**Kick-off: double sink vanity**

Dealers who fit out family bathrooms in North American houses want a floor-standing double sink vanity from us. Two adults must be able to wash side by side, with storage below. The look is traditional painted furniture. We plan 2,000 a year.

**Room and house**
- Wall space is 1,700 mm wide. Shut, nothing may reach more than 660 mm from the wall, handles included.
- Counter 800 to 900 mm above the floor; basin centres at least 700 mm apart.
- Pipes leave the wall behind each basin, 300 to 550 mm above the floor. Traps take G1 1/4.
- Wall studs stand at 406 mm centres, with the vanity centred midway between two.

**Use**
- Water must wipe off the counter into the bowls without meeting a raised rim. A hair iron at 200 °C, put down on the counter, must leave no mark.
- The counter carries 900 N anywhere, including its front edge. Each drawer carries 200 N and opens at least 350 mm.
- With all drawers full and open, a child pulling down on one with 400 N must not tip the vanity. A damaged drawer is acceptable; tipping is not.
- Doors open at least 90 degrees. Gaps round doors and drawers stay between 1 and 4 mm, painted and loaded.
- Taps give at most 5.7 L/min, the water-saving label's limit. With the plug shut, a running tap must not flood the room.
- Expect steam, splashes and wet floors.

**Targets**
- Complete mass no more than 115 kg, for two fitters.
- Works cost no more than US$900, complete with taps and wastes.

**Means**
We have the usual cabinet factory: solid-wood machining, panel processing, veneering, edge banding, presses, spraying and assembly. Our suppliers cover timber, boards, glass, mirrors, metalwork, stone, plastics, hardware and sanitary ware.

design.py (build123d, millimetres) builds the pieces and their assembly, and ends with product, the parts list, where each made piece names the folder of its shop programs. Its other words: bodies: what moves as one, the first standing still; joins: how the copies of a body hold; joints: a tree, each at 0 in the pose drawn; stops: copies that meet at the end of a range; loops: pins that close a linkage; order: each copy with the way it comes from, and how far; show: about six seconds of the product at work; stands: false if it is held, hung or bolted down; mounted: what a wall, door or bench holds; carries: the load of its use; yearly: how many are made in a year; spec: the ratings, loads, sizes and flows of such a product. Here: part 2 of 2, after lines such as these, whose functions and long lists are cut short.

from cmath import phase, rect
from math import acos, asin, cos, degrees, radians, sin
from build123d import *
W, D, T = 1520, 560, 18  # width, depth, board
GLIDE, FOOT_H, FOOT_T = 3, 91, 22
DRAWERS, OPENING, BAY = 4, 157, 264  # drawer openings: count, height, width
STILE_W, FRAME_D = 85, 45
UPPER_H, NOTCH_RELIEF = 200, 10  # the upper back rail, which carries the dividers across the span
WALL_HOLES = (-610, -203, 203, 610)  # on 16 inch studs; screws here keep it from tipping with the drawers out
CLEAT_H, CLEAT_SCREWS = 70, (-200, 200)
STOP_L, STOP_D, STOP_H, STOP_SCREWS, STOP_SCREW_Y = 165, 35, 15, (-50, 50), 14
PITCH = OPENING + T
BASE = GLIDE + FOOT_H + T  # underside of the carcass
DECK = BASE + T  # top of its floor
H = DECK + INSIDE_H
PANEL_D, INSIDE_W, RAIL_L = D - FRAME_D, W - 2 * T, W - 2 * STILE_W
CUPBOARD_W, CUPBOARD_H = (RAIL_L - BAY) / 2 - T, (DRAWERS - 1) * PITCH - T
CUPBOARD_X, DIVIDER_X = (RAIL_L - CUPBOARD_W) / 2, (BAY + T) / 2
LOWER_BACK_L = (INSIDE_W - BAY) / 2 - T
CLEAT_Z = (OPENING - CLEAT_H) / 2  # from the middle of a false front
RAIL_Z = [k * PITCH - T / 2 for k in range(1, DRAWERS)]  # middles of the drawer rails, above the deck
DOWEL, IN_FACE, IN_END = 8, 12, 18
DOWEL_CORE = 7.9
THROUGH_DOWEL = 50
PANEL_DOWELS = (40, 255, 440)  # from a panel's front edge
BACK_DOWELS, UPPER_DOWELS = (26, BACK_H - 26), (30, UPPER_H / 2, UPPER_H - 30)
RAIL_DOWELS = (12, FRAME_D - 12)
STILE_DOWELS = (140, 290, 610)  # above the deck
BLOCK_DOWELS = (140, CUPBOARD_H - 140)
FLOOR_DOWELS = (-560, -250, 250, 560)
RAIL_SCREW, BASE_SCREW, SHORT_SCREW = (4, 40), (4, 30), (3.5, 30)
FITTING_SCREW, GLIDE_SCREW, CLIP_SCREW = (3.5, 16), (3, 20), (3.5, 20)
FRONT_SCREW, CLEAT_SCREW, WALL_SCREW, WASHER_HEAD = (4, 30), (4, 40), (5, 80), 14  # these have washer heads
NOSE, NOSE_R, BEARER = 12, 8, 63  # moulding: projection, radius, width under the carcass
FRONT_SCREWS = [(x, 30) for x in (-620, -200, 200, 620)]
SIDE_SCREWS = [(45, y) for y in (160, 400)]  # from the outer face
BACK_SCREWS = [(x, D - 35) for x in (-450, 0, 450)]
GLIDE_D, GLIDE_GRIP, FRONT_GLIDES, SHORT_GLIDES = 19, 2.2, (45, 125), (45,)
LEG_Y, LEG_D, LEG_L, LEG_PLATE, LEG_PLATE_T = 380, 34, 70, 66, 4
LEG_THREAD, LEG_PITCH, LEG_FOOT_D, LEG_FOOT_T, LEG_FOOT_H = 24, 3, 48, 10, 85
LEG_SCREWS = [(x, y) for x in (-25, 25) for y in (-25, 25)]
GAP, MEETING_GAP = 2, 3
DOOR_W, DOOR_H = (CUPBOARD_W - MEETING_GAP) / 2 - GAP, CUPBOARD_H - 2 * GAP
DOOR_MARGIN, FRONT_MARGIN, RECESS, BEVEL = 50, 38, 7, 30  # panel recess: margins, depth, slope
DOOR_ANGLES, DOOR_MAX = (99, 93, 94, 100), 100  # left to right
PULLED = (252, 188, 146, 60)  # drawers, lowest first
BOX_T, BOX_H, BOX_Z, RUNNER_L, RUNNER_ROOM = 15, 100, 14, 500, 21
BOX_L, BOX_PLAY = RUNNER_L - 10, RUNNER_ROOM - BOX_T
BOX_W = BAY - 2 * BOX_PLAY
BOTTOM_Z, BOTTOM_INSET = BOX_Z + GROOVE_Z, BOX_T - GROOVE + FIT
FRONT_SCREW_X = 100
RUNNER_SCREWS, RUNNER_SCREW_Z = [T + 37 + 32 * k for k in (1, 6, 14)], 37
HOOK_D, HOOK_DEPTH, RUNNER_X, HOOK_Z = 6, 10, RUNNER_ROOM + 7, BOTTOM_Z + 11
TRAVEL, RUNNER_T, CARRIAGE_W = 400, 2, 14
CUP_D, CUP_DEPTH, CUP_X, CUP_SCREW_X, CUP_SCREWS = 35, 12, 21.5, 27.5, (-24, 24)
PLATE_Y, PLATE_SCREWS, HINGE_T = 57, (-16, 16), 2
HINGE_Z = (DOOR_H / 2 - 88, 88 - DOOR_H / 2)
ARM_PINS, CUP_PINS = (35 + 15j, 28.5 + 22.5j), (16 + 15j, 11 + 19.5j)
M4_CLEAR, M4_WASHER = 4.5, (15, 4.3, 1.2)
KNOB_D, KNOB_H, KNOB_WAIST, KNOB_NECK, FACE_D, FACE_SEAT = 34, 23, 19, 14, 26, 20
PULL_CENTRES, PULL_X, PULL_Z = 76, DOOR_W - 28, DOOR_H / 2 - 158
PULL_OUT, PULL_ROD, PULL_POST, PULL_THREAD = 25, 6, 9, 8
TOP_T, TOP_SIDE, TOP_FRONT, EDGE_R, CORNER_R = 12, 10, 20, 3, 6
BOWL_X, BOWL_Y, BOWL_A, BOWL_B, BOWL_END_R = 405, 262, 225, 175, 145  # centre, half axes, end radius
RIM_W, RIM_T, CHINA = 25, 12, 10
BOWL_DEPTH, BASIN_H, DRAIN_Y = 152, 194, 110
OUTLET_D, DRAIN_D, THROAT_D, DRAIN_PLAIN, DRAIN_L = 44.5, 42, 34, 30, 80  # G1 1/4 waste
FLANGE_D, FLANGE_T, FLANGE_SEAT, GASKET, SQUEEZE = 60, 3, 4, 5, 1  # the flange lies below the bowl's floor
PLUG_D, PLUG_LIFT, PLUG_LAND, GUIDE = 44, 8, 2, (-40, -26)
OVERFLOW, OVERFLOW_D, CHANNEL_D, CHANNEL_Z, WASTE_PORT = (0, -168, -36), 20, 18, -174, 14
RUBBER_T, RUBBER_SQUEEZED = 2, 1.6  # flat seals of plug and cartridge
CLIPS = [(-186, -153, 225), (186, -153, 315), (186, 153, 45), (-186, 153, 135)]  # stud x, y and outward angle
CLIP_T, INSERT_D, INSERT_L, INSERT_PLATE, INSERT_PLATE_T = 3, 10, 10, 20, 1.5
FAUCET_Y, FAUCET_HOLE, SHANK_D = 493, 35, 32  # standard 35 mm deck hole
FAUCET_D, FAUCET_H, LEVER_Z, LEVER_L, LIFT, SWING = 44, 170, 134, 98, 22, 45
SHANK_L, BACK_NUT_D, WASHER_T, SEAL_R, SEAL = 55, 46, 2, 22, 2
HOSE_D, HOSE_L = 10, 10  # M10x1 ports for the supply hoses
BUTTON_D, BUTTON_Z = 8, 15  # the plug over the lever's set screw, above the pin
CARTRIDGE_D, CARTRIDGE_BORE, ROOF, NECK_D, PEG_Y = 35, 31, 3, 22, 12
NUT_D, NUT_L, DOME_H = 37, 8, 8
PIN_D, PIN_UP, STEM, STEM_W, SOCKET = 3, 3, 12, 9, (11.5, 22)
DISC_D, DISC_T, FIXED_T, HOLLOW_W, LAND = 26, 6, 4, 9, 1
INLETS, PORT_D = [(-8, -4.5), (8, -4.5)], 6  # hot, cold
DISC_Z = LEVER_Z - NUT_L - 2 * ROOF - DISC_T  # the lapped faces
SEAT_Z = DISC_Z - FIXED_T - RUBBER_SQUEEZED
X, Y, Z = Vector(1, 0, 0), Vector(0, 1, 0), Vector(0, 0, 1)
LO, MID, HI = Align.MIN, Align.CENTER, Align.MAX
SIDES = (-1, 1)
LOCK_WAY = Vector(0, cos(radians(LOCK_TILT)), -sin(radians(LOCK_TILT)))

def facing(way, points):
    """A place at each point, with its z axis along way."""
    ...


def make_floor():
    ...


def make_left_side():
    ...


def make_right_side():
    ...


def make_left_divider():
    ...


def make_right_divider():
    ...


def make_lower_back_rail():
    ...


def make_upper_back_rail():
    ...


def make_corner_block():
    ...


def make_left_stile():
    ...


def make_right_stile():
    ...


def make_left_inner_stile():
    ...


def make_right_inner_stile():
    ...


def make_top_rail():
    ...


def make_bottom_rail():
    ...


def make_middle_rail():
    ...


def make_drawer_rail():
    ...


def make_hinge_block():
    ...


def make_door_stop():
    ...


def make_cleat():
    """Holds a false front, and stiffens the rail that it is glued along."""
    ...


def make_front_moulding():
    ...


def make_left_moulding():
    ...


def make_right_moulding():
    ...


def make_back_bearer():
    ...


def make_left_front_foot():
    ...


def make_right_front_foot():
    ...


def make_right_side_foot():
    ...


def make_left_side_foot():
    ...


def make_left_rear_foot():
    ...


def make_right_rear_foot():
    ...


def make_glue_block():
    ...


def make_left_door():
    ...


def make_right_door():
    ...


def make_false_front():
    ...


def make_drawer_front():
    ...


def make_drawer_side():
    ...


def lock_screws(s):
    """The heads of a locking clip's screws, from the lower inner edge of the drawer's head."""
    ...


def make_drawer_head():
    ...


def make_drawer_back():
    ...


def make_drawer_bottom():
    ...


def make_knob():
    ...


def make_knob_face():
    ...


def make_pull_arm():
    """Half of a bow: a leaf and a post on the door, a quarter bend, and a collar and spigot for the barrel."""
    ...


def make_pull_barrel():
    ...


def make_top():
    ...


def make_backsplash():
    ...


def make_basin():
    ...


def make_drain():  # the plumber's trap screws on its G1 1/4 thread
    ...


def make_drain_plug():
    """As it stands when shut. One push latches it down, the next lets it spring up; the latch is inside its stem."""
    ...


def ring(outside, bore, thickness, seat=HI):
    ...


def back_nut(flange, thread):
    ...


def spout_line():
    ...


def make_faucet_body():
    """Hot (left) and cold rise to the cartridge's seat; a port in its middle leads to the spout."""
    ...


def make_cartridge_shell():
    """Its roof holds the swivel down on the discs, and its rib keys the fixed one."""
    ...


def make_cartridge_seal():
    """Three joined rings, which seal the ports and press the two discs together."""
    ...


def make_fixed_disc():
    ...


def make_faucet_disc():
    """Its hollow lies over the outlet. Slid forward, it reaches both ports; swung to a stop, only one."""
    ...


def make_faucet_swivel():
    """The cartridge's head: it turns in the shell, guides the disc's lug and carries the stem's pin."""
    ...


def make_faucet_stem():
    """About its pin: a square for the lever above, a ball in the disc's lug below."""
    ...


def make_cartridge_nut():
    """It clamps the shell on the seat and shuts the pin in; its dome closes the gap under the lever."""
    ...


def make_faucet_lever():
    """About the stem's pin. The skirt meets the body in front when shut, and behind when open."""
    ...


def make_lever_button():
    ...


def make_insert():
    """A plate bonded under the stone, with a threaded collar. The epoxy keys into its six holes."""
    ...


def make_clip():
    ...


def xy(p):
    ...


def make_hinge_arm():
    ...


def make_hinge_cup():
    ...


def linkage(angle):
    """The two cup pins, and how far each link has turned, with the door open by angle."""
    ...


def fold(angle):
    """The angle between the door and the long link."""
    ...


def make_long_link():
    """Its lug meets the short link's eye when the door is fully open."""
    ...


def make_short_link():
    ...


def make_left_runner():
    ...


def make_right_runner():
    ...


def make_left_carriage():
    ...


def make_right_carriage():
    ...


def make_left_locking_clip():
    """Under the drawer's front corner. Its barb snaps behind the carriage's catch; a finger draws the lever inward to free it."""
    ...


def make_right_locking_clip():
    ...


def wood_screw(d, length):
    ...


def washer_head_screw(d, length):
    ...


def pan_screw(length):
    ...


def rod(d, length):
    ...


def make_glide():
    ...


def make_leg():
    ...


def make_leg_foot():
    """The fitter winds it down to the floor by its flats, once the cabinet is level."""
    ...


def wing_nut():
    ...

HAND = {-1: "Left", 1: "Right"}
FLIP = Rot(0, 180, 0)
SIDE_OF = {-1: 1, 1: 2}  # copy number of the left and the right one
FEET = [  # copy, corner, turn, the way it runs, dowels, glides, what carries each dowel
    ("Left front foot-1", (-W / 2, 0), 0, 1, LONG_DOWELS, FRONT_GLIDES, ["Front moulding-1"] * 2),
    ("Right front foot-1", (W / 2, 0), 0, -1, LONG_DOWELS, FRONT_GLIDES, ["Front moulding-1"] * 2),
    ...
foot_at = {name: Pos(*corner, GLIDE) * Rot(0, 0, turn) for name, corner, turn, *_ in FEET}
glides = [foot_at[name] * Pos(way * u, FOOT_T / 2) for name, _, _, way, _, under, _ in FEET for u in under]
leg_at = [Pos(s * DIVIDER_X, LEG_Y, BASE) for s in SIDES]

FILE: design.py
CORNERS = [(-1, 0, 0), (1, 0, 90), (1, 1, 180), (-1, 1, 270)]  # side, at the back, turn

# Dowelled joints: the piece that takes the dowels, the piece that follows, the way it comes from, depth in the first, places
joinery = [("Floor-1", "Bottom rail-1", -Y, IN_END, [(x, FRAME_D, BASE + T / 2) for x in FLOOR_DOWELS])]

for s, hand in HAND.items():
    side, divider, stile, inner = (f"{hand} {piece}-1" for piece in ("side", "divider", "stile", "inner stile"))
    lower, middle = f"Lower back rail-{SIDE_OF[s]}", f"Middle rail-{SIDE_OF[s]}"
    joinery += [
        ("Floor-1", divider, Z, IN_FACE, [(s * DIVIDER_X, FRAME_D + y, DECK) for y in PANEL_DOWELS]),
        (divider, lower, s * X, IN_FACE, [(s * (BAY / 2 + T), D - T / 2, DECK + z) for z in BACK_DOWELS]),
        ("Floor-1", side, s * X, IN_END, [(s * INSIDE_W / 2, FRAME_D + y, BASE + T / 2) for y in PANEL_DOWELS]),
        (lower, side, s * X, IN_END, [(s * INSIDE_W / 2, D - T / 2, DECK + z) for z in BACK_DOWELS]),
        ("Upper back rail-1", side, s * X, IN_END, [(s * INSIDE_W / 2, D - T / 2, H - z) for z in UPPER_DOWELS]),
        *[(f"Drawer rail-{k + 1}", inner, s * X, IN_END, [(s * BAY / 2, y, DECK + z) for y in RAIL_DOWELS]) for k, z in enumerate(RAIL_Z[:-1])],
        (inner, "Top rail-1", Z, IN_END, [(s * DIVIDER_X, y, H - T) for y in RAIL_DOWELS]),
        (inner, "Bottom rail-1", -Z, IN_END, [(s * DIVIDER_X, y, DECK) for y in RAIL_DOWELS]),
        *[(rail, stile, s * X, IN_END, [(s * RAIL_L / 2, y, z) for y in RAIL_DOWELS])
          for rail, z in (("Bottom rail-1", BASE + T / 2), (middle, DECK + RAIL_Z[-1]), ("Top rail-1", H - T / 2))],
        (stile, f"Hinge block-{SIDE_OF[s]}", Y, IN_FACE, [(s * (RAIL_L + T) / 2, FRAME_D, DECK + z) for z in BLOCK_DOWELS]),
        (side, stile, -Y, IN_END, [(s * (W - T) / 2, FRAME_D, DECK + z) for z in STILE_DOWELS]),
        (divider, inner, -Y, IN_END, [(s * DIVIDER_X, FRAME_D, DECK + z) for z in STILE_DOWELS])]
for name, _, _, way, along, _, above in FEET:
    joinery += [(bearer, name, -Z, IN_FACE, [(foot_at[name] * Pos(way * u, FOOT_T / 2, FOOT_H)).position]) for u, bearer in zip(along, above)]
dowels = [(first, then, way, place * Pos(0, 0, IN_FACE + IN_END - depth)) for first, then, way, depth, points in joinery for place in facing(way, points)]

# Doors, left to right: the side they hang on, and the front corner of the opening there, at mid-height
DOORS = [(s, Pos(x, 0, DECK + CUPBOARD_H / 2) * (FLIP if s > 0 else Pos()))
         for s, x in ((-1, -RAIL_L / 2), (1, -BAY / 2 - T), (-1, BAY / 2 + T), (1, RAIL_L / 2))]


def swung(start, end, angle):
    """Takes the point start to end, turned by angle."""
    return Pos(*xy(end)) * Rot(0, 0, angle) * Pos(*xy(-start))


hinges = [(corner * Pos(0, 0, z), angle) for (_, corner), angle in zip(DOORS, DOOR_ANGLES) for z in HINGE_Z]
cup_at = [place * swung(CUP_PINS[0], linkage(angle)[0][0], -angle) for place, angle in hinges]
link_at = [[place * swung(pin, pin, linkage(angle)[1][k]) for place, angle in hinges] for k, pin in enumerate(ARM_PINS)]
door_at = [cup * Pos(GAP + DOOR_W / 2, 0, -HINGE_Z[0]) * (FLIP if s > 0 else Pos()) for (s, _), cup in zip(DOORS, cup_at[::2])]
pull_at = [door * Pos(s * (DOOR_W / 2 - PULL_X), 0, PULL_Z) for (s, _), door in zip(DOORS, door_at)]
arm_at = [pull * Location(Plane((0, 0, s * PULL_CENTRES / 2), x_dir=-s * Z, z_dir=-Y)) for pull in pull_at for s in SIDES]
bay_at = [Pos(0, 0, DECK + k * PITCH) for k in range(DRAWERS)]
drawer_at = [bay * Pos(0, -out) for bay, out in zip(bay_at, PULLED)]
head_at = [drawer * Pos(0, T + BOX_T, BOX_Z) for drawer in drawer_at]
knob_at = [drawer * Pos(0, RECESS, OPENING / 2) * Rot(90, 0, 0) for drawer in drawer_at]
knob_washer_at = [drawer * Pos(0, T + BOX_T, OPENING / 2) * Rot(-90, 0, 0) for drawer in drawer_at]
cleat_at = [Pos(s * CUPBOARD_X, FRAME_D, H - T - OPENING / 2 + e * CLEAT_Z) for s in SIDES for e in SIDES]
stop_at = [Pos(s * CUPBOARD_X, T, DECK + CUPBOARD_H) for s in SIDES]
basin_at = [Pos(s * BOWL_X, BOWL_Y, H) for s in SIDES]
drain_at = [basin * Pos(0, DRAIN_Y, -BOWL_DEPTH - FLANGE_SEAT) for basin in basin_at]
plug_at = [drain * Pos(0, 0, PLUG_LIFT) for drain in drain_at]
clip_at = [basin * Pos(x, y) * Rot(0, 0, turn) for basin in basin_at for x, y, turn in CLIPS]
faucet_at = [Pos(s * BOWL_X, FAUCET_Y, H + TOP_T) for s in SIDES]
lever_at = [faucet * Pos(0, 0, LEVER_Z + PIN_UP) for faucet in faucet_at]
base_screws = FRONT_SCREWS + BACK_SCREWS + [(s * (W / 2 - x), y) for s in SIDES for x, y in SIDE_SCREWS]


def copies(part, places):
    return [place * part for place in places]


def within(places, way, points):
    """Screws at the same points of several places."""
    return [place * screw for place in places for screw in facing(way, points)]


if __name__ == "__main__":
    assembly = Compound(children=[
        Pos(0, FRAME_D, BASE) * make_floor(),  # Floor-1
        Pos(-INSIDE_W / 2, FRAME_D, BASE) * make_left_side(),  # Left side-1
        Pos(INSIDE_W / 2, FRAME_D, BASE) * make_right_side(),  # Right side-1
        Pos(-DIVIDER_X, FRAME_D, DECK) * make_left_divider(),  # Left divider-1
        Pos(DIVIDER_X, FRAME_D, DECK) * make_right_divider(),  # Right divider-1
        *copies(make_lower_back_rail(), [Pos(s * (INSIDE_W - LOWER_BACK_L) / 2, D - T / 2, DECK) for s in SIDES]),  # Lower back rail
        Pos(0, D - T / 2, H - UPPER_H) * make_upper_back_rail(),  # Upper back rail-1
        *copies(make_corner_block(), [Pos(s * INSIDE_W / 2, D - T if back else FRAME_D, H - T) * Rot(0, 0, a) for s, back, a in CORNERS]),  # Corner block
        Pos(-RAIL_L / 2, 0, BASE) * make_left_stile(),  # Left stile-1
        Pos(RAIL_L / 2, 0, BASE) * make_right_stile(),  # Right stile-1
        Pos(-DIVIDER_X, 0, DECK) * make_left_inner_stile(),  # Left inner stile-1
        Pos(DIVIDER_X, 0, DECK) * make_right_inner_stile(),  # Right inner stile-1
        Pos(0, 0, H - T / 2) * make_top_rail(),  # Top rail-1
        Pos(0, 0, BASE + T / 2) * make_bottom_rail(),  # Bottom rail-1
        *copies(make_middle_rail(), [Pos(s * CUPBOARD_X, 0, DECK + RAIL_Z[-1]) for s in SIDES]),  # Middle rail
        *copies(make_drawer_rail(), [Pos(0, 0, DECK + z) for z in RAIL_Z]),  # Drawer rail
        *copies(make_hinge_block(), [corner * Pos(0, FRAME_D) for _, corner in DOORS[::3]]),  # Hinge block
        *copies(make_door_stop(), stop_at),  # Door stop
        *copies(make_cleat(), cleat_at),  # Cleat
        *copies(make_false_front(), [Pos(s * CUPBOARD_X, 0, H - T - OPENING / 2) for s in SIDES]),  # False front
        Pos(0, 0, BASE - T) * make_front_moulding(),  # Front moulding-1
        Pos(-W / 2, 0, BASE - T) * make_left_moulding(),  # Left moulding-1
        Pos(W / 2, 0, BASE - T) * make_right_moulding(),  # Right moulding-1
        Pos(0, D, BASE - T) * make_back_bearer(),  # Back bearer-1
        foot_at["Left front foot-1"] * make_left_front_foot(),  # Left front foot-1
        foot_at["Right front foot-1"] * make_right_front_foot(),  # Right front foot-1
        *copies(make_left_side_foot(), [foot_at[f"Left side foot-{k}"] for k in (1, 2)]),  # Left side foot
        *copies(make_right_side_foot(), [foot_at[f"Right side foot-{k}"] for k in (1, 2)]),  # Right side foot
        foot_at["Left rear foot-1"] * make_left_rear_foot(),  # Left rear foot-1
        foot_at["Right rear foot-1"] * make_right_rear_foot(),  # Right rear foot-1
        *copies(make_glue_block(), [Pos(s * (W / 2 - FOOT_T), D - FOOT_T if back else FOOT_T, BASE - T) * Rot(0, 0, a) for s, back, a in CORNERS]),  # Glue block
        *copies(make_glide(), glides),  # Glide
        *copies(wood_screw(*GLIDE_SCREW), within(glides, -Z, [(0, 0, -GLIDE_GRIP)])),  # Glide screw
        *copies(make_leg(), leg_at),  # Leg
        *copies(make_leg_foot(), [leg * Pos(0, 0, -BASE) for leg in leg_at]),  # Leg foot
        *copies(wood_screw(*FITTING_SCREW), within(leg_at, -Z, [(x, y, -LEG_PLATE_T) for x, y in LEG_SCREWS])),  # Leg screw
        *copies(make_left_door(), door_at[0::2]),  # Left door
        *copies(make_right_door(), door_at[1::2]),  # Right door
        *copies(make_hinge_arm(), [place for place, _ in hinges]),  # Hinge arm
        *copies(make_long_link(), link_at[0]),  # Long link
        *copies(make_short_link(), link_at[1]),  # Short link
        *copies(make_hinge_cup(), cup_at),  # Hinge cup
        *copies(make_pull_arm(), arm_at),  # Pull arm

        *copies(make_pull_barrel(), [pull * Pos(0, -PULL_OUT) for pull in pull_at]),  # Pull barrel
        *copies(make_drawer_front(), [drawer * Pos(0, 0, OPENING / 2) for drawer in drawer_at]),  # Drawer front
        *copies(make_drawer_side(), [drawer * Pos(s * (BOX_W / 2 - BOX_T), T + BOX_L / 2, BOX_Z) * Rot(0, 0, 90 + 90 * s) for drawer in drawer_at for s in SIDES]),  # Drawer side
        *copies(make_drawer_head(), head_at),  # Drawer head
        *copies(make_drawer_back(), [drawer * Pos(0, T + BOX_L, BOTTOM_Z) for drawer in drawer_at]),  # Drawer back

        *copies(make_drawer_bottom(), [drawer * Pos(0, T + BOX_L / 2, BOTTOM_Z) for drawer in drawer_at]),  # Drawer bottom
        *copies(make_knob(), knob_at),  # Knob
        *copies(make_knob_face(), [knob * Pos(0, 0, FACE_SEAT) for knob in knob_at]),  # Knob face
        *copies(make_left_runner(), [bay * Pos(-BAY / 2) for bay in bay_at]),  # Left runner
        *copies(make_right_runner(), [bay * Pos(BAY / 2) for bay in bay_at]),  # Right runner
        *copies(make_left_carriage(), [drawer * Pos(-BAY / 2) for drawer in drawer_at]),  # Left carriage
        *copies(make_right_carriage(), [drawer * Pos(BAY / 2) for drawer in drawer_at]),  # Right carriage
        *copies(make_left_locking_clip(), head_at),  # Left locking clip
        *copies(make_right_locking_clip(), head_at),  # Right locking clip
        Pos(0, 0, H) * make_top(),  # Top-1
        Pos(0, D, H + TOP_T) * make_backsplash(),  # Backsplash-1
        *copies(make_basin(), basin_at),  # Basin
        *copies(make_drain(), drain_at),  # Drain
        *copies(make_drain_plug(), plug_at),  # Drain plug
        *copies(ring(PLUG_D - 3, THROAT_D - 6, RUBBER_T), [plug * Pos(0, 0, PLUG_LAND + RUBBER_SQUEEZED) for plug in plug_at]),  # Plug seal
        *copies(ring(FLANGE_D - 2, DRAIN_D - 1, GASKET), [basin * Pos(0, DRAIN_Y, SQUEEZE / 2 - BASIN_H) for basin in basin_at]),  # Drain gasket
        *copies(back_nut(FLANGE_D, DRAIN_D), [basin * Pos(0, DRAIN_Y, SQUEEZE - GASKET - BASIN_H) for basin in basin_at]),  # Drain nut
        *copies(make_clip(), clip_at),  # Basin clip
        *copies(make_insert(), clip_at),  # Insert
        *copies(rod(6, 40), [clip * Pos(0, 0, -INSERT_PLATE_T) for clip in clip_at]),  # Stud
        *copies(wing_nut(), [clip * Pos(0, 0, -RIM_T - CLIP_T) * FLIP * Rot(0, 0, 90) for clip in clip_at]),  # Wing nut
        *copies(make_faucet_body(), faucet_at),  # Faucet body
        *copies(make_cartridge_shell(), [faucet * Pos(0, 0, SEAT_Z) for faucet in faucet_at]),  # Cartridge shell
        *copies(make_cartridge_seal(), [faucet * Pos(0, 0, SEAT_Z + RUBBER_SQUEEZED / 2) for faucet in faucet_at]),  # Cartridge seal
        *copies(make_fixed_disc(), [faucet * Pos(0, 0, DISC_Z) for faucet in faucet_at]),  # Fixed disc
        *copies(make_faucet_disc(), [faucet * Pos(0, 0, DISC_Z) for faucet in faucet_at]),  # Faucet disc
        *copies(make_faucet_swivel(), [faucet * Pos(0, 0, DISC_Z + DISC_T) for faucet in faucet_at]),  # Faucet swivel
        *copies(make_cartridge_nut(), [faucet * Pos(0, 0, LEVER_Z) for faucet in faucet_at]),  # Cartridge nut
        *copies(rod(PIN_D, NECK_D - 1), within(lever_at, X, [((NECK_D - 1) / 2, 0, 0)])),  # Stem pin
        *copies(make_faucet_stem(), lever_at),  # Faucet stem
        *copies(make_faucet_lever(), lever_at),  # Faucet lever
        *copies(rod(4, 12), within(lever_at, -Y, [(0, -STEM_W / 2 - 12, BUTTON_Z)])),  # Lever screw
        *copies(make_lever_button(), within(lever_at, -Y, [(0, 3 - FAUCET_D / 2, BUTTON_Z)])),  # Lever button
        *copies(Torus(SEAL_R, SEAL / 2), [faucet * Pos(0, 0, 0.4 * SEAL) for faucet in faucet_at]),  # Faucet seal
        *copies(ring(BACK_NUT_D, SHANK_D + 0.5, WASHER_T), [faucet * Pos(0, 0, -TOP_T) for faucet in faucet_at]),  # Faucet washer
        *copies(back_nut(BACK_NUT_D, SHANK_D), [faucet * Pos(0, 0, -TOP_T - WASHER_T) for faucet in faucet_at]),  # Faucet nut
        *copies(rod(DOWEL_CORE, IN_FACE + IN_END), [place for *_, place in dowels]),  # Dowel
        *copies(rod(DOWEL_CORE, THROUGH_DOWEL), facing(X, [(s * DIVIDER_X + THROUGH_DOWEL / 2, y, DECK + RAIL_Z[-1]) for s in SIDES for y in RAIL_DOWELS])),  # Long dowel
        *copies(wood_screw(*RAIL_SCREW), facing(Y, [(s * DIVIDER_X, D, H - z) for s in SIDES for z in UPPER_DOWELS])),  # Rail screw
        *copies(washer_head_screw(*WALL_SCREW), facing(-Y, [(x, D - T, H - UPPER_H + UPPER_DOWELS[0]) for x in WALL_HOLES])),  # Wall screw
        *copies(wood_screw(*BASE_SCREW), facing(-Z, [(x, y, BASE - T) for x, y in base_screws])),  # Base screw
        *copies(wood_screw(*SHORT_SCREW), within(stop_at, -Z, [(x, STOP_SCREW_Y, -STOP_H) for x in STOP_SCREWS])),  # Stop screw
        *copies(washer_head_screw(*CLEAT_SCREW), within(cleat_at, Y, [(x, 0, 0) for x in CLEAT_SCREWS])),  # Cleat screw
        *copies(wood_screw(*FITTING_SCREW), within([place for place, _ in hinges], X, [(HINGE_T, PLATE_Y, z) for z in PLATE_SCREWS])),  # Plate screw
        *copies(wood_screw(*FITTING_SCREW), within(cup_at, Y, [(GAP + CUP_SCREW_X, T + HINGE_T, z) for z in CUP_SCREWS])),  # Cup screw
        *copies(wood_screw(*FITTING_SCREW), [p for bay in bay_at for s in SIDES for p in within([bay], -s * X, [(s * (BAY / 2 - RUNNER_T), y, RUNNER_SCREW_Z) for y in RUNNER_SCREWS])]),  # Runner screw
        *copies(wood_screw(*CLIP_SCREW), within(head_at, LOCK_WAY, lock_screws(-1) + lock_screws(1))),  # Clip screw
        *copies(washer_head_screw(*FRONT_SCREW), within(drawer_at, Y, [(s * FRONT_SCREW_X, T + BOX_T, OPENING / 2) for s in SIDES])),  # Front screw
        *copies(ring(*M4_WASHER, LO), knob_washer_at),  # Knob washer
        *copies(pan_screw(35), [washer * Pos(0, 0, M4_WASHER[2]) for washer in knob_washer_at]),  # Knob screw
        *copies(pan_screw(25), within(arm_at, -Z, [(0, 0, -T)])),  # Pull screw
    ])


# ---- The product ----

def nth(piece, k, each=1):
    """The names of the k-th set of copies, counted from 0."""
    return [f"{piece}-{k * each + i + 1}" for i in range(each)]


def put(names, way, travel=60):
    return {"put": [names] if isinstance(names, str) else names, "from": tuple(way), "travel": travel}


def dowelled(names, way, travel=60, group=None):
    """Two steps: the dowels go in, then the pieces go on them."""
    pins = [f"Dowel-{i + 1}" for i, (_, then, along, _) in enumerate(dowels) if then in names and along == way]
    return [put(pins, way), put(group or names, way, travel)]


def way_of(place, local):
    return (place * Pos(local)).position - place.position


def glued(first, *others):
    return [[first, other, "glue"] for other in others]


def made(material, finish, *names):
    return {name: {"folder": name.lower().replace(" ", "_"), "material": material, "finish": finish} for name in names}


def bought(name, *pieces, **more):
    return {piece: {"bought": name, **more} for piece in pieces}


def thread(d, pitch, start, end, male=False, at=(0, 0)):
    return [{"male": male, "d": d, "pitch": pitch, "from": [*at, start], "to": [*at, end]}]


def washer_head(piece, screw):
    d, length = screw
    return bought(f"washer-head wood screw {d} x {length}", piece, material="cold-heading steel C10C", finish="zinc steel", threads=thread(d, -0.45 * d, 0, -length, True))


def both(*names):
    return [f"{hand} {name}" for name in names for hand in HAND.values()]


CREAM, STONE, WHITE = "#ecebdb paint", "#e6c39c plastic", "#f4f5f8 plastic"
MIXER = ["Faucet body", "Cartridge shell", "Cartridge seal", "Fixed disc", "Faucet disc", "Faucet swivel", "Cartridge nut", "Stem pin",
         "Faucet stem", "Faucet lever", "Lever screw", "Lever button"]
pieces = {
    **made("plywood", CREAM, "Floor", *both("side", "divider"), "Lower back rail", "Upper back rail", "Corner block", "Hinge block"),  # the poplar grade, at most 500 kg/m3
    **made("plywood", CREAM, "Drawer side", "Drawer head", "Drawer back", "Drawer bottom"),
    **made("maple", CREAM, *both("stile", "inner stile"), "Top rail", "Bottom rail", "Middle rail", "Drawer rail", "Door stop", "Cleat"),
    **made("maple", CREAM, "Front moulding", *both("moulding", "front foot", "side foot", "rear foot"), "Back bearer", "Glue block"),
    **made("MDF", CREAM, *both("door"), "False front", "Drawer front"),  # the moisture-resistant grade
    # Sintered stone is a kind of porcelain
    **bought("sintered stone vanity top 1540 x 580 x 12 for two oval undermount basins", "Top", material="porcelain", finish=STONE, grams=19300),
    **bought("sintered stone backsplash 1530 x 100 x 12", "Backsplash", material="porcelain", finish=STONE, grams=4600),
    **bought("cabinet knob 34 with porcelain face, M4", "Knob", "Knob face", material="zinc", finish="nickel"),
    **bought("bow pull with porcelain barrel, 76 centres, M4", "Pull arm", "Pull barrel", material="zinc", finish="nickel"),
    **bought("concealed self-closing hinge, 35 mm cup, inset, 100 degrees", "Hinge arm", "Long link", "Short link", "Hinge cup", material="steel DC01", finish="nickel"),
    **bought("self-closing undermount drawer runner 500, three-quarter extension, buffered stops, 30 kg, left", "Left runner", "Left carriage", material="steel DC01", finish="zinc steel", grams=350),
    **bought("self-closing undermount drawer runner 500, three-quarter extension, buffered stops, 30 kg, right", "Right runner", "Right carriage", material="steel DC01", finish="zinc steel", grams=350),
    **bought("locking clip with release lever for undermount runner, left", "Left locking clip", material="PA6-GF30", finish="grey plastic"),
    **bought("locking clip with release lever for undermount runner, right", "Right locking clip", material="PA6-GF30", finish="grey plastic"),
    **bought("oval undermount basin with overflow, vitreous china", "Basin", material="porcelain", finish=WHITE, grams=7000),
    **bought("undermount basin clip", "Basin clip", material="stainless steel 304", finish="stainless steel 304"),
    **bought("push pop-up waste G1 1/4, slotted for overflow", "Drain", "Drain plug", "Plug seal", material="brass CW617N", finish="chrome"),
    **bought("drain gasket 1 1/4 inch", "Drain gasket", material="rubber EPDM", finish="black rubber"),
    **bought("back nut G1 1/4", "Drain nut", material="brass CW617N", finish="brass", threads=thread(DRAIN_D, 2.309, 0, -11)),
    **bought("single-lever basin mixer, 35 mm ceramic cartridge, 5.7 L/min", *MIXER, material="brass CW617N", finish="chrome"),
    **bought("ORING 42x2", "Faucet seal", material="rubber EPDM"),
    **bought("fibre washer 32 x 46 x 2", "Faucet washer", material="phenolic laminate", finish="black plastic"),
    **bought("back nut M32x1.5", "Faucet nut", material="brass CW617N", finish="brass", threads=thread(SHANK_D, 1.5, 0, -11)),
    **bought("anchor M6 with perforated plate 20 x 1.5, 10 high, for bonding on stone", "Insert", material="stainless steel 304", finish="stainless steel 304",
             threads=thread(6, 1, -INSERT_PLATE_T, -INSERT_L)),
    **bought("beech dowel 8 x 30", "Dowel", material="beech", finish="beech"),
    **bought("beech dowel 8 x 50", "Long dowel", material="beech", finish="beech"),
    **bought("screw-on nylon glide 19 x 3", "Glide", material="PA6", finish=WHITE),
    **bought("screw-on adjustable plinth leg, 95 to 120 high, 300 kg", "Leg", "Leg foot", material="ABS", finish="black plastic"),
    **bought("WOOD 3x20", "Glide screw"), **bought("ROD M6x40", "Stud"), **bought("DIN315 M6", "Wing nut"),
    **bought("WOOD 4x40", "Rail screw"), **bought("WOOD 4x30", "Base screw"), **bought("WOOD 3.5x30", "Stop screw"),
    **bought("WOOD 3.5x16", "Plate screw", "Cup screw", "Runner screw", "Leg screw"), **bought("WOOD 3.5x20", "Clip screw"),
    **washer_head("Front screw", FRONT_SCREW), **washer_head("Cleat screw", CLEAT_SCREW), **washer_head("Wall screw", WALL_SCREW),
    **bought("mudguard washer 4.3 x 15 x 1.2", "Knob washer", material="steel DC01", finish="zinc steel"),
    **bought("ISO7045 M4x35", "Knob screw"), **bought("ISO7045 M4x25", "Pull screw")}
for names, material, finish in ((("Knob face", "Pull barrel"), "porcelain", WHITE), (("Fixed disc", "Faucet disc"), "alumina ceramic", WHITE),
                                (("Cartridge seal", "Plug seal"), "rubber EPDM", "black rubber"), (("Lever button",), "ABS", "#8a5560 plastic"),
                                (("Cartridge shell",), "PPS-GF40", "blue plastic"), (("Stem pin", "Lever screw"), "stainless steel 304", "stainless steel 304")):
    for name in names:
        pieces[name] |= {"material": material, "finish": finish}
for name, grams in (("Knob face", 5), ("Pull barrel", 15), ("Fixed disc", 10), ("Faucet disc", 12)):
    pieces[name]["grams"] = grams
pieces["Faucet body"]["threads"] = thread(SHANK_D, 1.5, -10, -SHANK_L, True) + thread(NUT_D, 1, LEVER_Z, LEVER_Z - NUT_L - 1)
for inlet in INLETS:
    pieces["Faucet body"]["threads"] += thread(HOSE_D, 1, -SHANK_L, HOSE_L - SHANK_L, at=inlet)
pieces["Cartridge nut"]["threads"] = thread(NUT_D, 1, 0, -NUT_L, True)
pieces["Drain"]["threads"] = thread(DRAIN_D, 2.309, -DRAIN_PLAIN, -DRAIN_L, True)
pieces["Knob"]["threads"] = thread(4, 0.7, 0, KNOB_NECK)
pieces["Pull arm"]["threads"] = thread(4, 0.7, 0, PULL_THREAD)
pieces["Leg"]["threads"] = thread(LEG_THREAD, LEG_PITCH, -LEG_L, -LEG_PLATE_T)
pieces["Leg foot"]["threads"] = thread(LEG_THREAD, LEG_PITCH, LEG_FOOT_T, LEG_FOOT_H, True)

bodies, joints, loops, stops, flows = {"cabinet": ["Floor-1"]}, [], [], [], []
joins = [join for i, (first, then, *_) in enumerate(dowels) for join in glued(f"Dowel-{i + 1}", first, then)]
joins += [[first, then, "glue"] for first, then in dict.fromkeys(row[:2] for row in joinery)]
joins += glued("Top-1", "Backsplash-1", "Top rail-1", "Upper back rail-1", *both("side-1", "divider-1", "stile-1"))  # bedded in silicone

# Carcass, face frame and base; they and the drawer boxes are painted once glued up, not piece by piece
carcass = [{"put": ["Floor-1"]}, *dowelled(both("divider-1"), Z), put("Upper back rail-1", Y), put(nth("Rail screw", 0, 2 * len(UPPER_DOWELS)), Y)]
frame_ends = []
for s, hand in HAND.items():
    n, front, rear = SIDE_OF[s], (s + 3) // 2, (7 - s) // 2
    carcass += dowelled([f"Lower back rail-{n}"], s * X) + dowelled([f"{hand} side-1"], s * X)
    frame_ends += dowelled([f"{hand} stile-1"], s * X)
    joins += glued(f"Lower back rail-{n}", "Floor-1") + glued(f"{hand} divider-1", "Upper back rail-1") + glued(f"{hand} stile-1", "Floor-1")
    joins += glued(f"{hand} inner stile-1", f"Middle rail-{n}", "Drawer rail-3")
    joins += [j for pin in nth("Long dowel", n - 1, 2) for j in glued(pin, f"{hand} inner stile-1", f"Middle rail-{n}", "Drawer rail-3")]
    joins += glued(f"Corner block-{front}", f"{hand} side-1", f"{hand} stile-1") + glued(f"Corner block-{rear}", f"{hand} side-1", "Upper back rail-1")
    joins += glued(f"Glue block-{front}", f"{hand} front foot-1", f"{hand} side foot-1") + glued(f"Glue block-{rear}", f"{hand} rear foot-1", f"{hand} side foot-2")
    joins += glued(f"{hand} front foot-1", f"{hand} side foot-1") + glued(f"{hand} rear foot-1", f"{hand} side foot-2")
    joins += glued(f"{hand} moulding-1", "Front moulding-1", f"{hand} side-1")
    joins += glued(f"Cleat-{2 * n - 1}", f"Middle rail-{n}") + glued(f"Cleat-{2 * n}", "Top rail-1") + glued(f"Hinge block-{n}", "Floor-1")
frame = [{"put": nth("Drawer rail", 0, 3)}, *dowelled(["Left inner stile-1"], -X), *dowelled(["Right inner stile-1"], X),
         *[step for s, n in SIDE_OF.items() for step in (put(nth("Long dowel", n - 1, 2), s * X), put(f"Middle rail-{n}", s * X))],
         *dowelled(["Top rail-1"], Z), *dowelled(["Bottom rail-1"], -Z), *frame_ends, *dowelled(nth("Hinge block", 0, 2), Y)]
order = [*carcass, {"group": "frame", "steps": frame}, *dowelled(["Bottom rail-1", *both("stile-1", "inner stile-1")], -Y, 120, ["@frame"]),
         put(nth("Corner block", 0, 4), Z), put(["Front moulding-1", "Back bearer-1"], -Z), put(both("moulding-1"), -Z), put(nth("Base screw", 0, len(base_screws)), -Z),
         *dowelled(both("front foot-1", "rear foot-1"), -Z), *dowelled(both("side foot-1", "side foot-2"), -Z, 120),
         put(nth("Glue block", 0, 4), -Z, 120), put(nth("Glide", 0, len(glides)), -Z), put(nth("Glide screw", 0, len(glides)), -Z),
         *[put([f"Leg-{n}", f"Leg foot-{n}"], -Z, 120) for n in SIDE_OF.values()], put(nth("Leg screw", 0, 2 * len(LEG_SCREWS)), -Z),
         put(nth("Door stop", 0, 2), -Z), put(nth("Stop screw", 0, 4), -Z),
         put(nth("Cleat", 0, 4), -Y), put(nth("False front", 0, 2), -Y), put(nth("Cleat screw", 0, 8), Y)]

# Doors: each hinge is a four-bar linkage. A door's joint counts its angle to the long link; the door itself swings DOOR_MAX.
door_names = [f"{HAND[s]} door-{k // 2 + 1}" for k, (s, _) in enumerate(DOORS)]
DOORS_SHUT = {f"door {k + 1}": -fold(angle) for k, angle in enumerate(DOOR_ANGLES)}
DRAWERS_SHUT = {f"drawer {k + 1}": -out for k, out in enumerate(PULLED)}
SHUT = DOORS_SHUT | DRAWERS_SHUT
door_steps = []

for k, ((s, corner), angle, door) in enumerate(zip(DOORS, DOOR_ANGLES, door_names)):
    body, axis, back = f"door {k + 1}", tuple(s * Z), way_of(door_at[k], Y)
    arms, (barrel,), pull_screws, cup_screws = nth("Pull arm", k, 2), nth("Pull barrel", k), nth("Pull screw", k, 2), nth("Cup screw", k, 4)
    bodies[body] = [door, *nth("Hinge cup", k, 2), *arms, barrel, *pull_screws, *cup_screws]
    for n in (2 * k, 2 * k + 1):
        for piece, on_arm, on_cup in zip(("Long link", "Short link"), ARM_PINS, linkage(angle)[0]):
            link = f"{piece.lower()} {n + 1}"
            arm_pin, cup_pin = (tuple((hinges[n][0] * Pos(*xy(p))).position) for p in (on_arm, on_cup))
            bodies[link] = nth(piece, n)
            joints.append({"name": link, "type": "hinge", "on": "cabinet", "moves": link, "at": arm_pin, "axis": axis})
            if link == f"long link {2 * k + 1}":
                joints.append({"name": body, "type": "hinge", "on": link, "moves": body, "at": cup_pin, "axis": axis,
                               "range": [SHUT[body], SHUT[body] + fold(DOOR_MAX)], "after": DRAWERS_SHUT if k in (1, 2) else {},
                               "holds_by": nth("Hinge cup", n) + nth(piece, n)})  # a spring inside the hinge holds the door shut
            else:
                loops.append({"between": [link, body], "at": cup_pin, "axis": axis})
    stops += [{"joint": body, "at": SHUT[body], "between": [door, f"Door stop-{k // 2 + 1}"]},
              {"joint": body, "at": SHUT[body] + fold(DOOR_MAX), "between": nth("Long link", 2 * k) + nth("Short link", 2 * k)}]
    door_steps += [{"group": body, "steps": [{"put": [door]}, put([*arms, barrel], -back), put(pull_screws, back),
                                             *[put([f"{p}-{n + 1}" for p in ("Hinge cup", "Long link", "Short link", "Hinge arm")], back) for n in (2 * k, 2 * k + 1)],
                                             put(cup_screws, back)]},
                   put(f"@{body}", -Y, 150), put(nth("Plate screw", k, 4), -s * X)]

# Drawers, hung from the top down
for k in reversed(range(DRAWERS)):
    body, n = f"drawer {k + 1}", k + 1
    front, head, back, bottom = (f"Drawer {p}-{n}" for p in ("front", "head", "back", "bottom"))
    knob, face, washer, knob_screw = (f"{p}-{n}" for p in ("Knob", "Knob face", "Knob washer", "Knob screw"))
    sides, front_screws, clips, clip_screws = nth("Drawer side", k, 2), nth("Front screw", k, 2), both(f"locking clip-{n}"), nth("Clip screw", k, 4)
    bodies[body] = [front, head, back, bottom, knob, face, washer, knob_screw, *sides, *front_screws, *clips, *clip_screws, *both(f"carriage-{n}")]
    joins += glued(head, *sides) + glued(back, *sides) + glued(bottom, head, back, *sides)
    joins += glued(knob, knob_screw)  # thread-locker
    joins += [[clip, carriage, "snap"] for clip, carriage in zip(clips, both(f"carriage-{n}"))]
    joints.append({"name": body, "type": "slide", "on": "cabinet", "moves": body, "at": (RUNNER_X - BAY / 2, D / 2, DECK + k * PITCH + T), "axis": tuple(-Y),
                   "range": [SHUT[body], SHUT[body] + TRAVEL], "after": {name: SHUT[name] for name in ("door 2", "door 3")},
                   "holds_by": [f"Left carriage-{n}", f"Left runner-{n}"]})  # a spring inside the runner holds the drawer shut
    stops += [{"joint": body, "at": SHUT[body] + end, "between": [f"Left carriage-{n}", f"Left runner-{n}"]} for end in (0, TRAVEL)]
    for s, hand in HAND.items():
        slid = {"aside": {f"{hand} carriage-{n}": (0, -30, 0)}}  # along its runner, so that its hook clears the screws
        order += [put([f"{hand} runner-{n}", f"{hand} carriage-{n}"], -s * X), put(nth("Runner screw", 2 * k + SIDE_OF[s] - 1, len(RUNNER_SCREWS)), -s * X) | slid]
    order += [{"group": body, "steps": [{"put": [sides[0]]}, put(head, X), put(sides[1], X), put(bottom, Y, BOX_L), put(back, Y),
                                        put(clips, -Z), put(clip_screws, LOCK_WAY), put(front, -Y), put(front_screws, Y),
                                        put([knob, face], -Y), put(washer, Y), put(knob_screw, Y)]},
              put(f"@{body}", -Y, BOX_L + T)]

# Top, basins and faucets. The fitter screws the cabinet to the wall's studs, beds the top and adds hoses and traps
wall_screws = nth("Wall screw", 0, len(WALL_HOLES))
top = [{"put": ["Top-1"]}, put(nth("Insert", 0, 8), -Z), put(nth("Stud", 0, 8), -Z), put(nth("Basin", 0, 2), -Z), put(nth("Basin clip", 0, 8), -Z),
       put(nth("Wing nut", 0, 8), -Z)]
joins += glued("Top-1", *nth("Insert", 0, 8), *nth("Basin", 0, 2))  # epoxy on the inserts' plates, a bead of silicone on the rims
for s, n in SIDE_OF.items():
    mixer = [f"{piece}-{n}" for piece in MIXER]
    body, shell, _, _, disc, swivel, _, stem_pin, stem, lever, *on_lever = mixer
    drain, plug, plug_seal = (f"{piece}-{n}" for piece in ("Drain", "Drain plug", "Plug seal"))
    bodies |= {f"swivel {n}": [swivel, stem_pin], f"lever {n}": [lever, stem, *on_lever], f"disc {n}": [disc], f"plug {n}": [plug, plug_seal]}
    deck, waste = faucet_at[n - 1].position, drain_at[n - 1].position
    pin, ball = (tuple(deck + Z * (LEVER_Z + PIN_UP - down)) for down in (0, STEM))
    joints += [{"name": f"mix {n}", "type": "hinge", "on": "cabinet", "moves": f"swivel {n}", "at": pin, "axis": tuple(Z), "range": [-SWING, SWING], "holds_by": [swivel, shell]},
               {"name": f"flow {n}", "type": "hinge", "on": f"swivel {n}", "moves": f"lever {n}", "at": pin, "axis": tuple(-X), "range": [0, LIFT], "holds_by": [stem, swivel]},
               {"name": f"disc {n}", "type": "slide", "on": f"swivel {n}", "moves": f"disc {n}", "at": ball, "axis": tuple(-Y)},
               {"name": f"plug {n}", "type": "slide", "on": "cabinet", "moves": f"plug {n}", "at": tuple(waste + Z * GUIDE[1]), "axis": tuple(-Z),
                "range": [0, PLUG_LIFT], "holds_by": [plug, drain]}]
    loops.append({"type": "slot", "between": [f"disc {n}", f"lever {n}"], "at": ball, "axis": tuple(X), "along": tuple(Z)})
    # Each supply runs with the lever lifted, and is shut both by lowering it and by swinging it to the other side
    flows += [{"of": "water", "bar": 6, "in": tuple(deck + (*inlet, 5 - SHANK_L)), "out": tuple(deck + spout_line() @ 0.95),
               "open": {f"flow {n}": LIFT, f"mix {n}": mix}, "shut": {f"flow {n}": lift, f"mix {n}": -mix}}
              for e, inlet in zip(SIDES, INLETS) for lift, mix in ((0, 0), (LIFT, e * SWING))]
    to_trap = {"of": "water", "bar": 0.02, "out": tuple(waste - Z * (DRAIN_L - 3))}
    flows += [to_trap | {"in": tuple(waste + (FLANGE_D / 2 - 4, 0, FLANGE_SEAT + 2)), "open": {f"plug {n}": 0}},
              to_trap | {"in": tuple(basin_at[n - 1].position + OVERFLOW - 6 * Y), "open": {f"plug {n}": PLUG_LIFT}}]
    stops += [{"joint": f"mix {n}", "at": end, "between": [swivel, shell]} for end in (-SWING, SWING)]
    stops += [{"joint": f"flow {n}", "at": end, "between": [lever, body]} for end in (0, LIFT)]
    stops += [{"joint": f"plug {n}", "at": end, "between": [plug, drain]} for end in (0, PLUG_LIFT)]
    joins += glued(f"Basin-{n}", drain)  # the flange is sealed with silicone
    top += [put([drain, plug, plug_seal], Z, 300), put(f"Drain gasket-{n}", -Z), put(f"Drain nut-{n}", -Z),
            put(f"Faucet seal-{n}", Z), put(mixer, Z), put(f"Faucet washer-{n}", -Z), put(f"Faucet nut-{n}", -Z)]
order += [*door_steps, put(wall_screws, -Y, WALL_SCREW[1]), {"group": "top", "steps": top}, put("@top", Z, 300), put("Backsplash-1", Z)]

product = {
    "name": "Double-basin bathroom vanity, 60 inch",
    "yearly": 2000,
    "pieces": pieces, "bodies": bodies, "joins": joins, "joints": joints, "loops": loops, "stops": stops, "order": order,
    "show": [{"move": DRAWERS_SHUT, "seconds": 1},
             {"move": DOORS_SHUT, "seconds": 1.2},
             {"move": {"flow 1": LIFT, "flow 2": LIFT, "mix 1": 30, "mix 2": -30, "plug 1": PLUG_LIFT, "plug 2": PLUG_LIFT, "drawer 4": SHUT["drawer 4"] + TRAVEL}, "seconds": 1},
             {"move": {"flow 1": 0, "flow 2": 0, "mix 1": 0, "mix 2": 0, "plug 1": 0, "plug 2": 0, "drawer 4": SHUT["drawer 4"]}, "seconds": 0.8},
             {"move": dict.fromkeys(DOORS_SHUT, 0), "seconds": 1.2},
             {"move": dict.fromkeys(DRAWERS_SHUT, 0), "seconds": 1}],
    "carries": [{"on": ["Top-1"], "newtons": 1000}, {"on": ["Drawer bottom-1"], "newtons": 250}],
    "stands": False, "mounted": ["Upper back rail-1", *wall_screws],  # it rests on its feet, and is screwed to the wall against tipping
    "spec": {"size": [W + 2 * NOSE, None, H + TOP_T + FAUCET_H], "flows": flows,
             "mates": [[f"{piece}-{n}", port] for piece, port in (("Faucet body", "M10x1"), ("Drain", "G1 1/4")) for n in SIDE_OF.values()]},
}
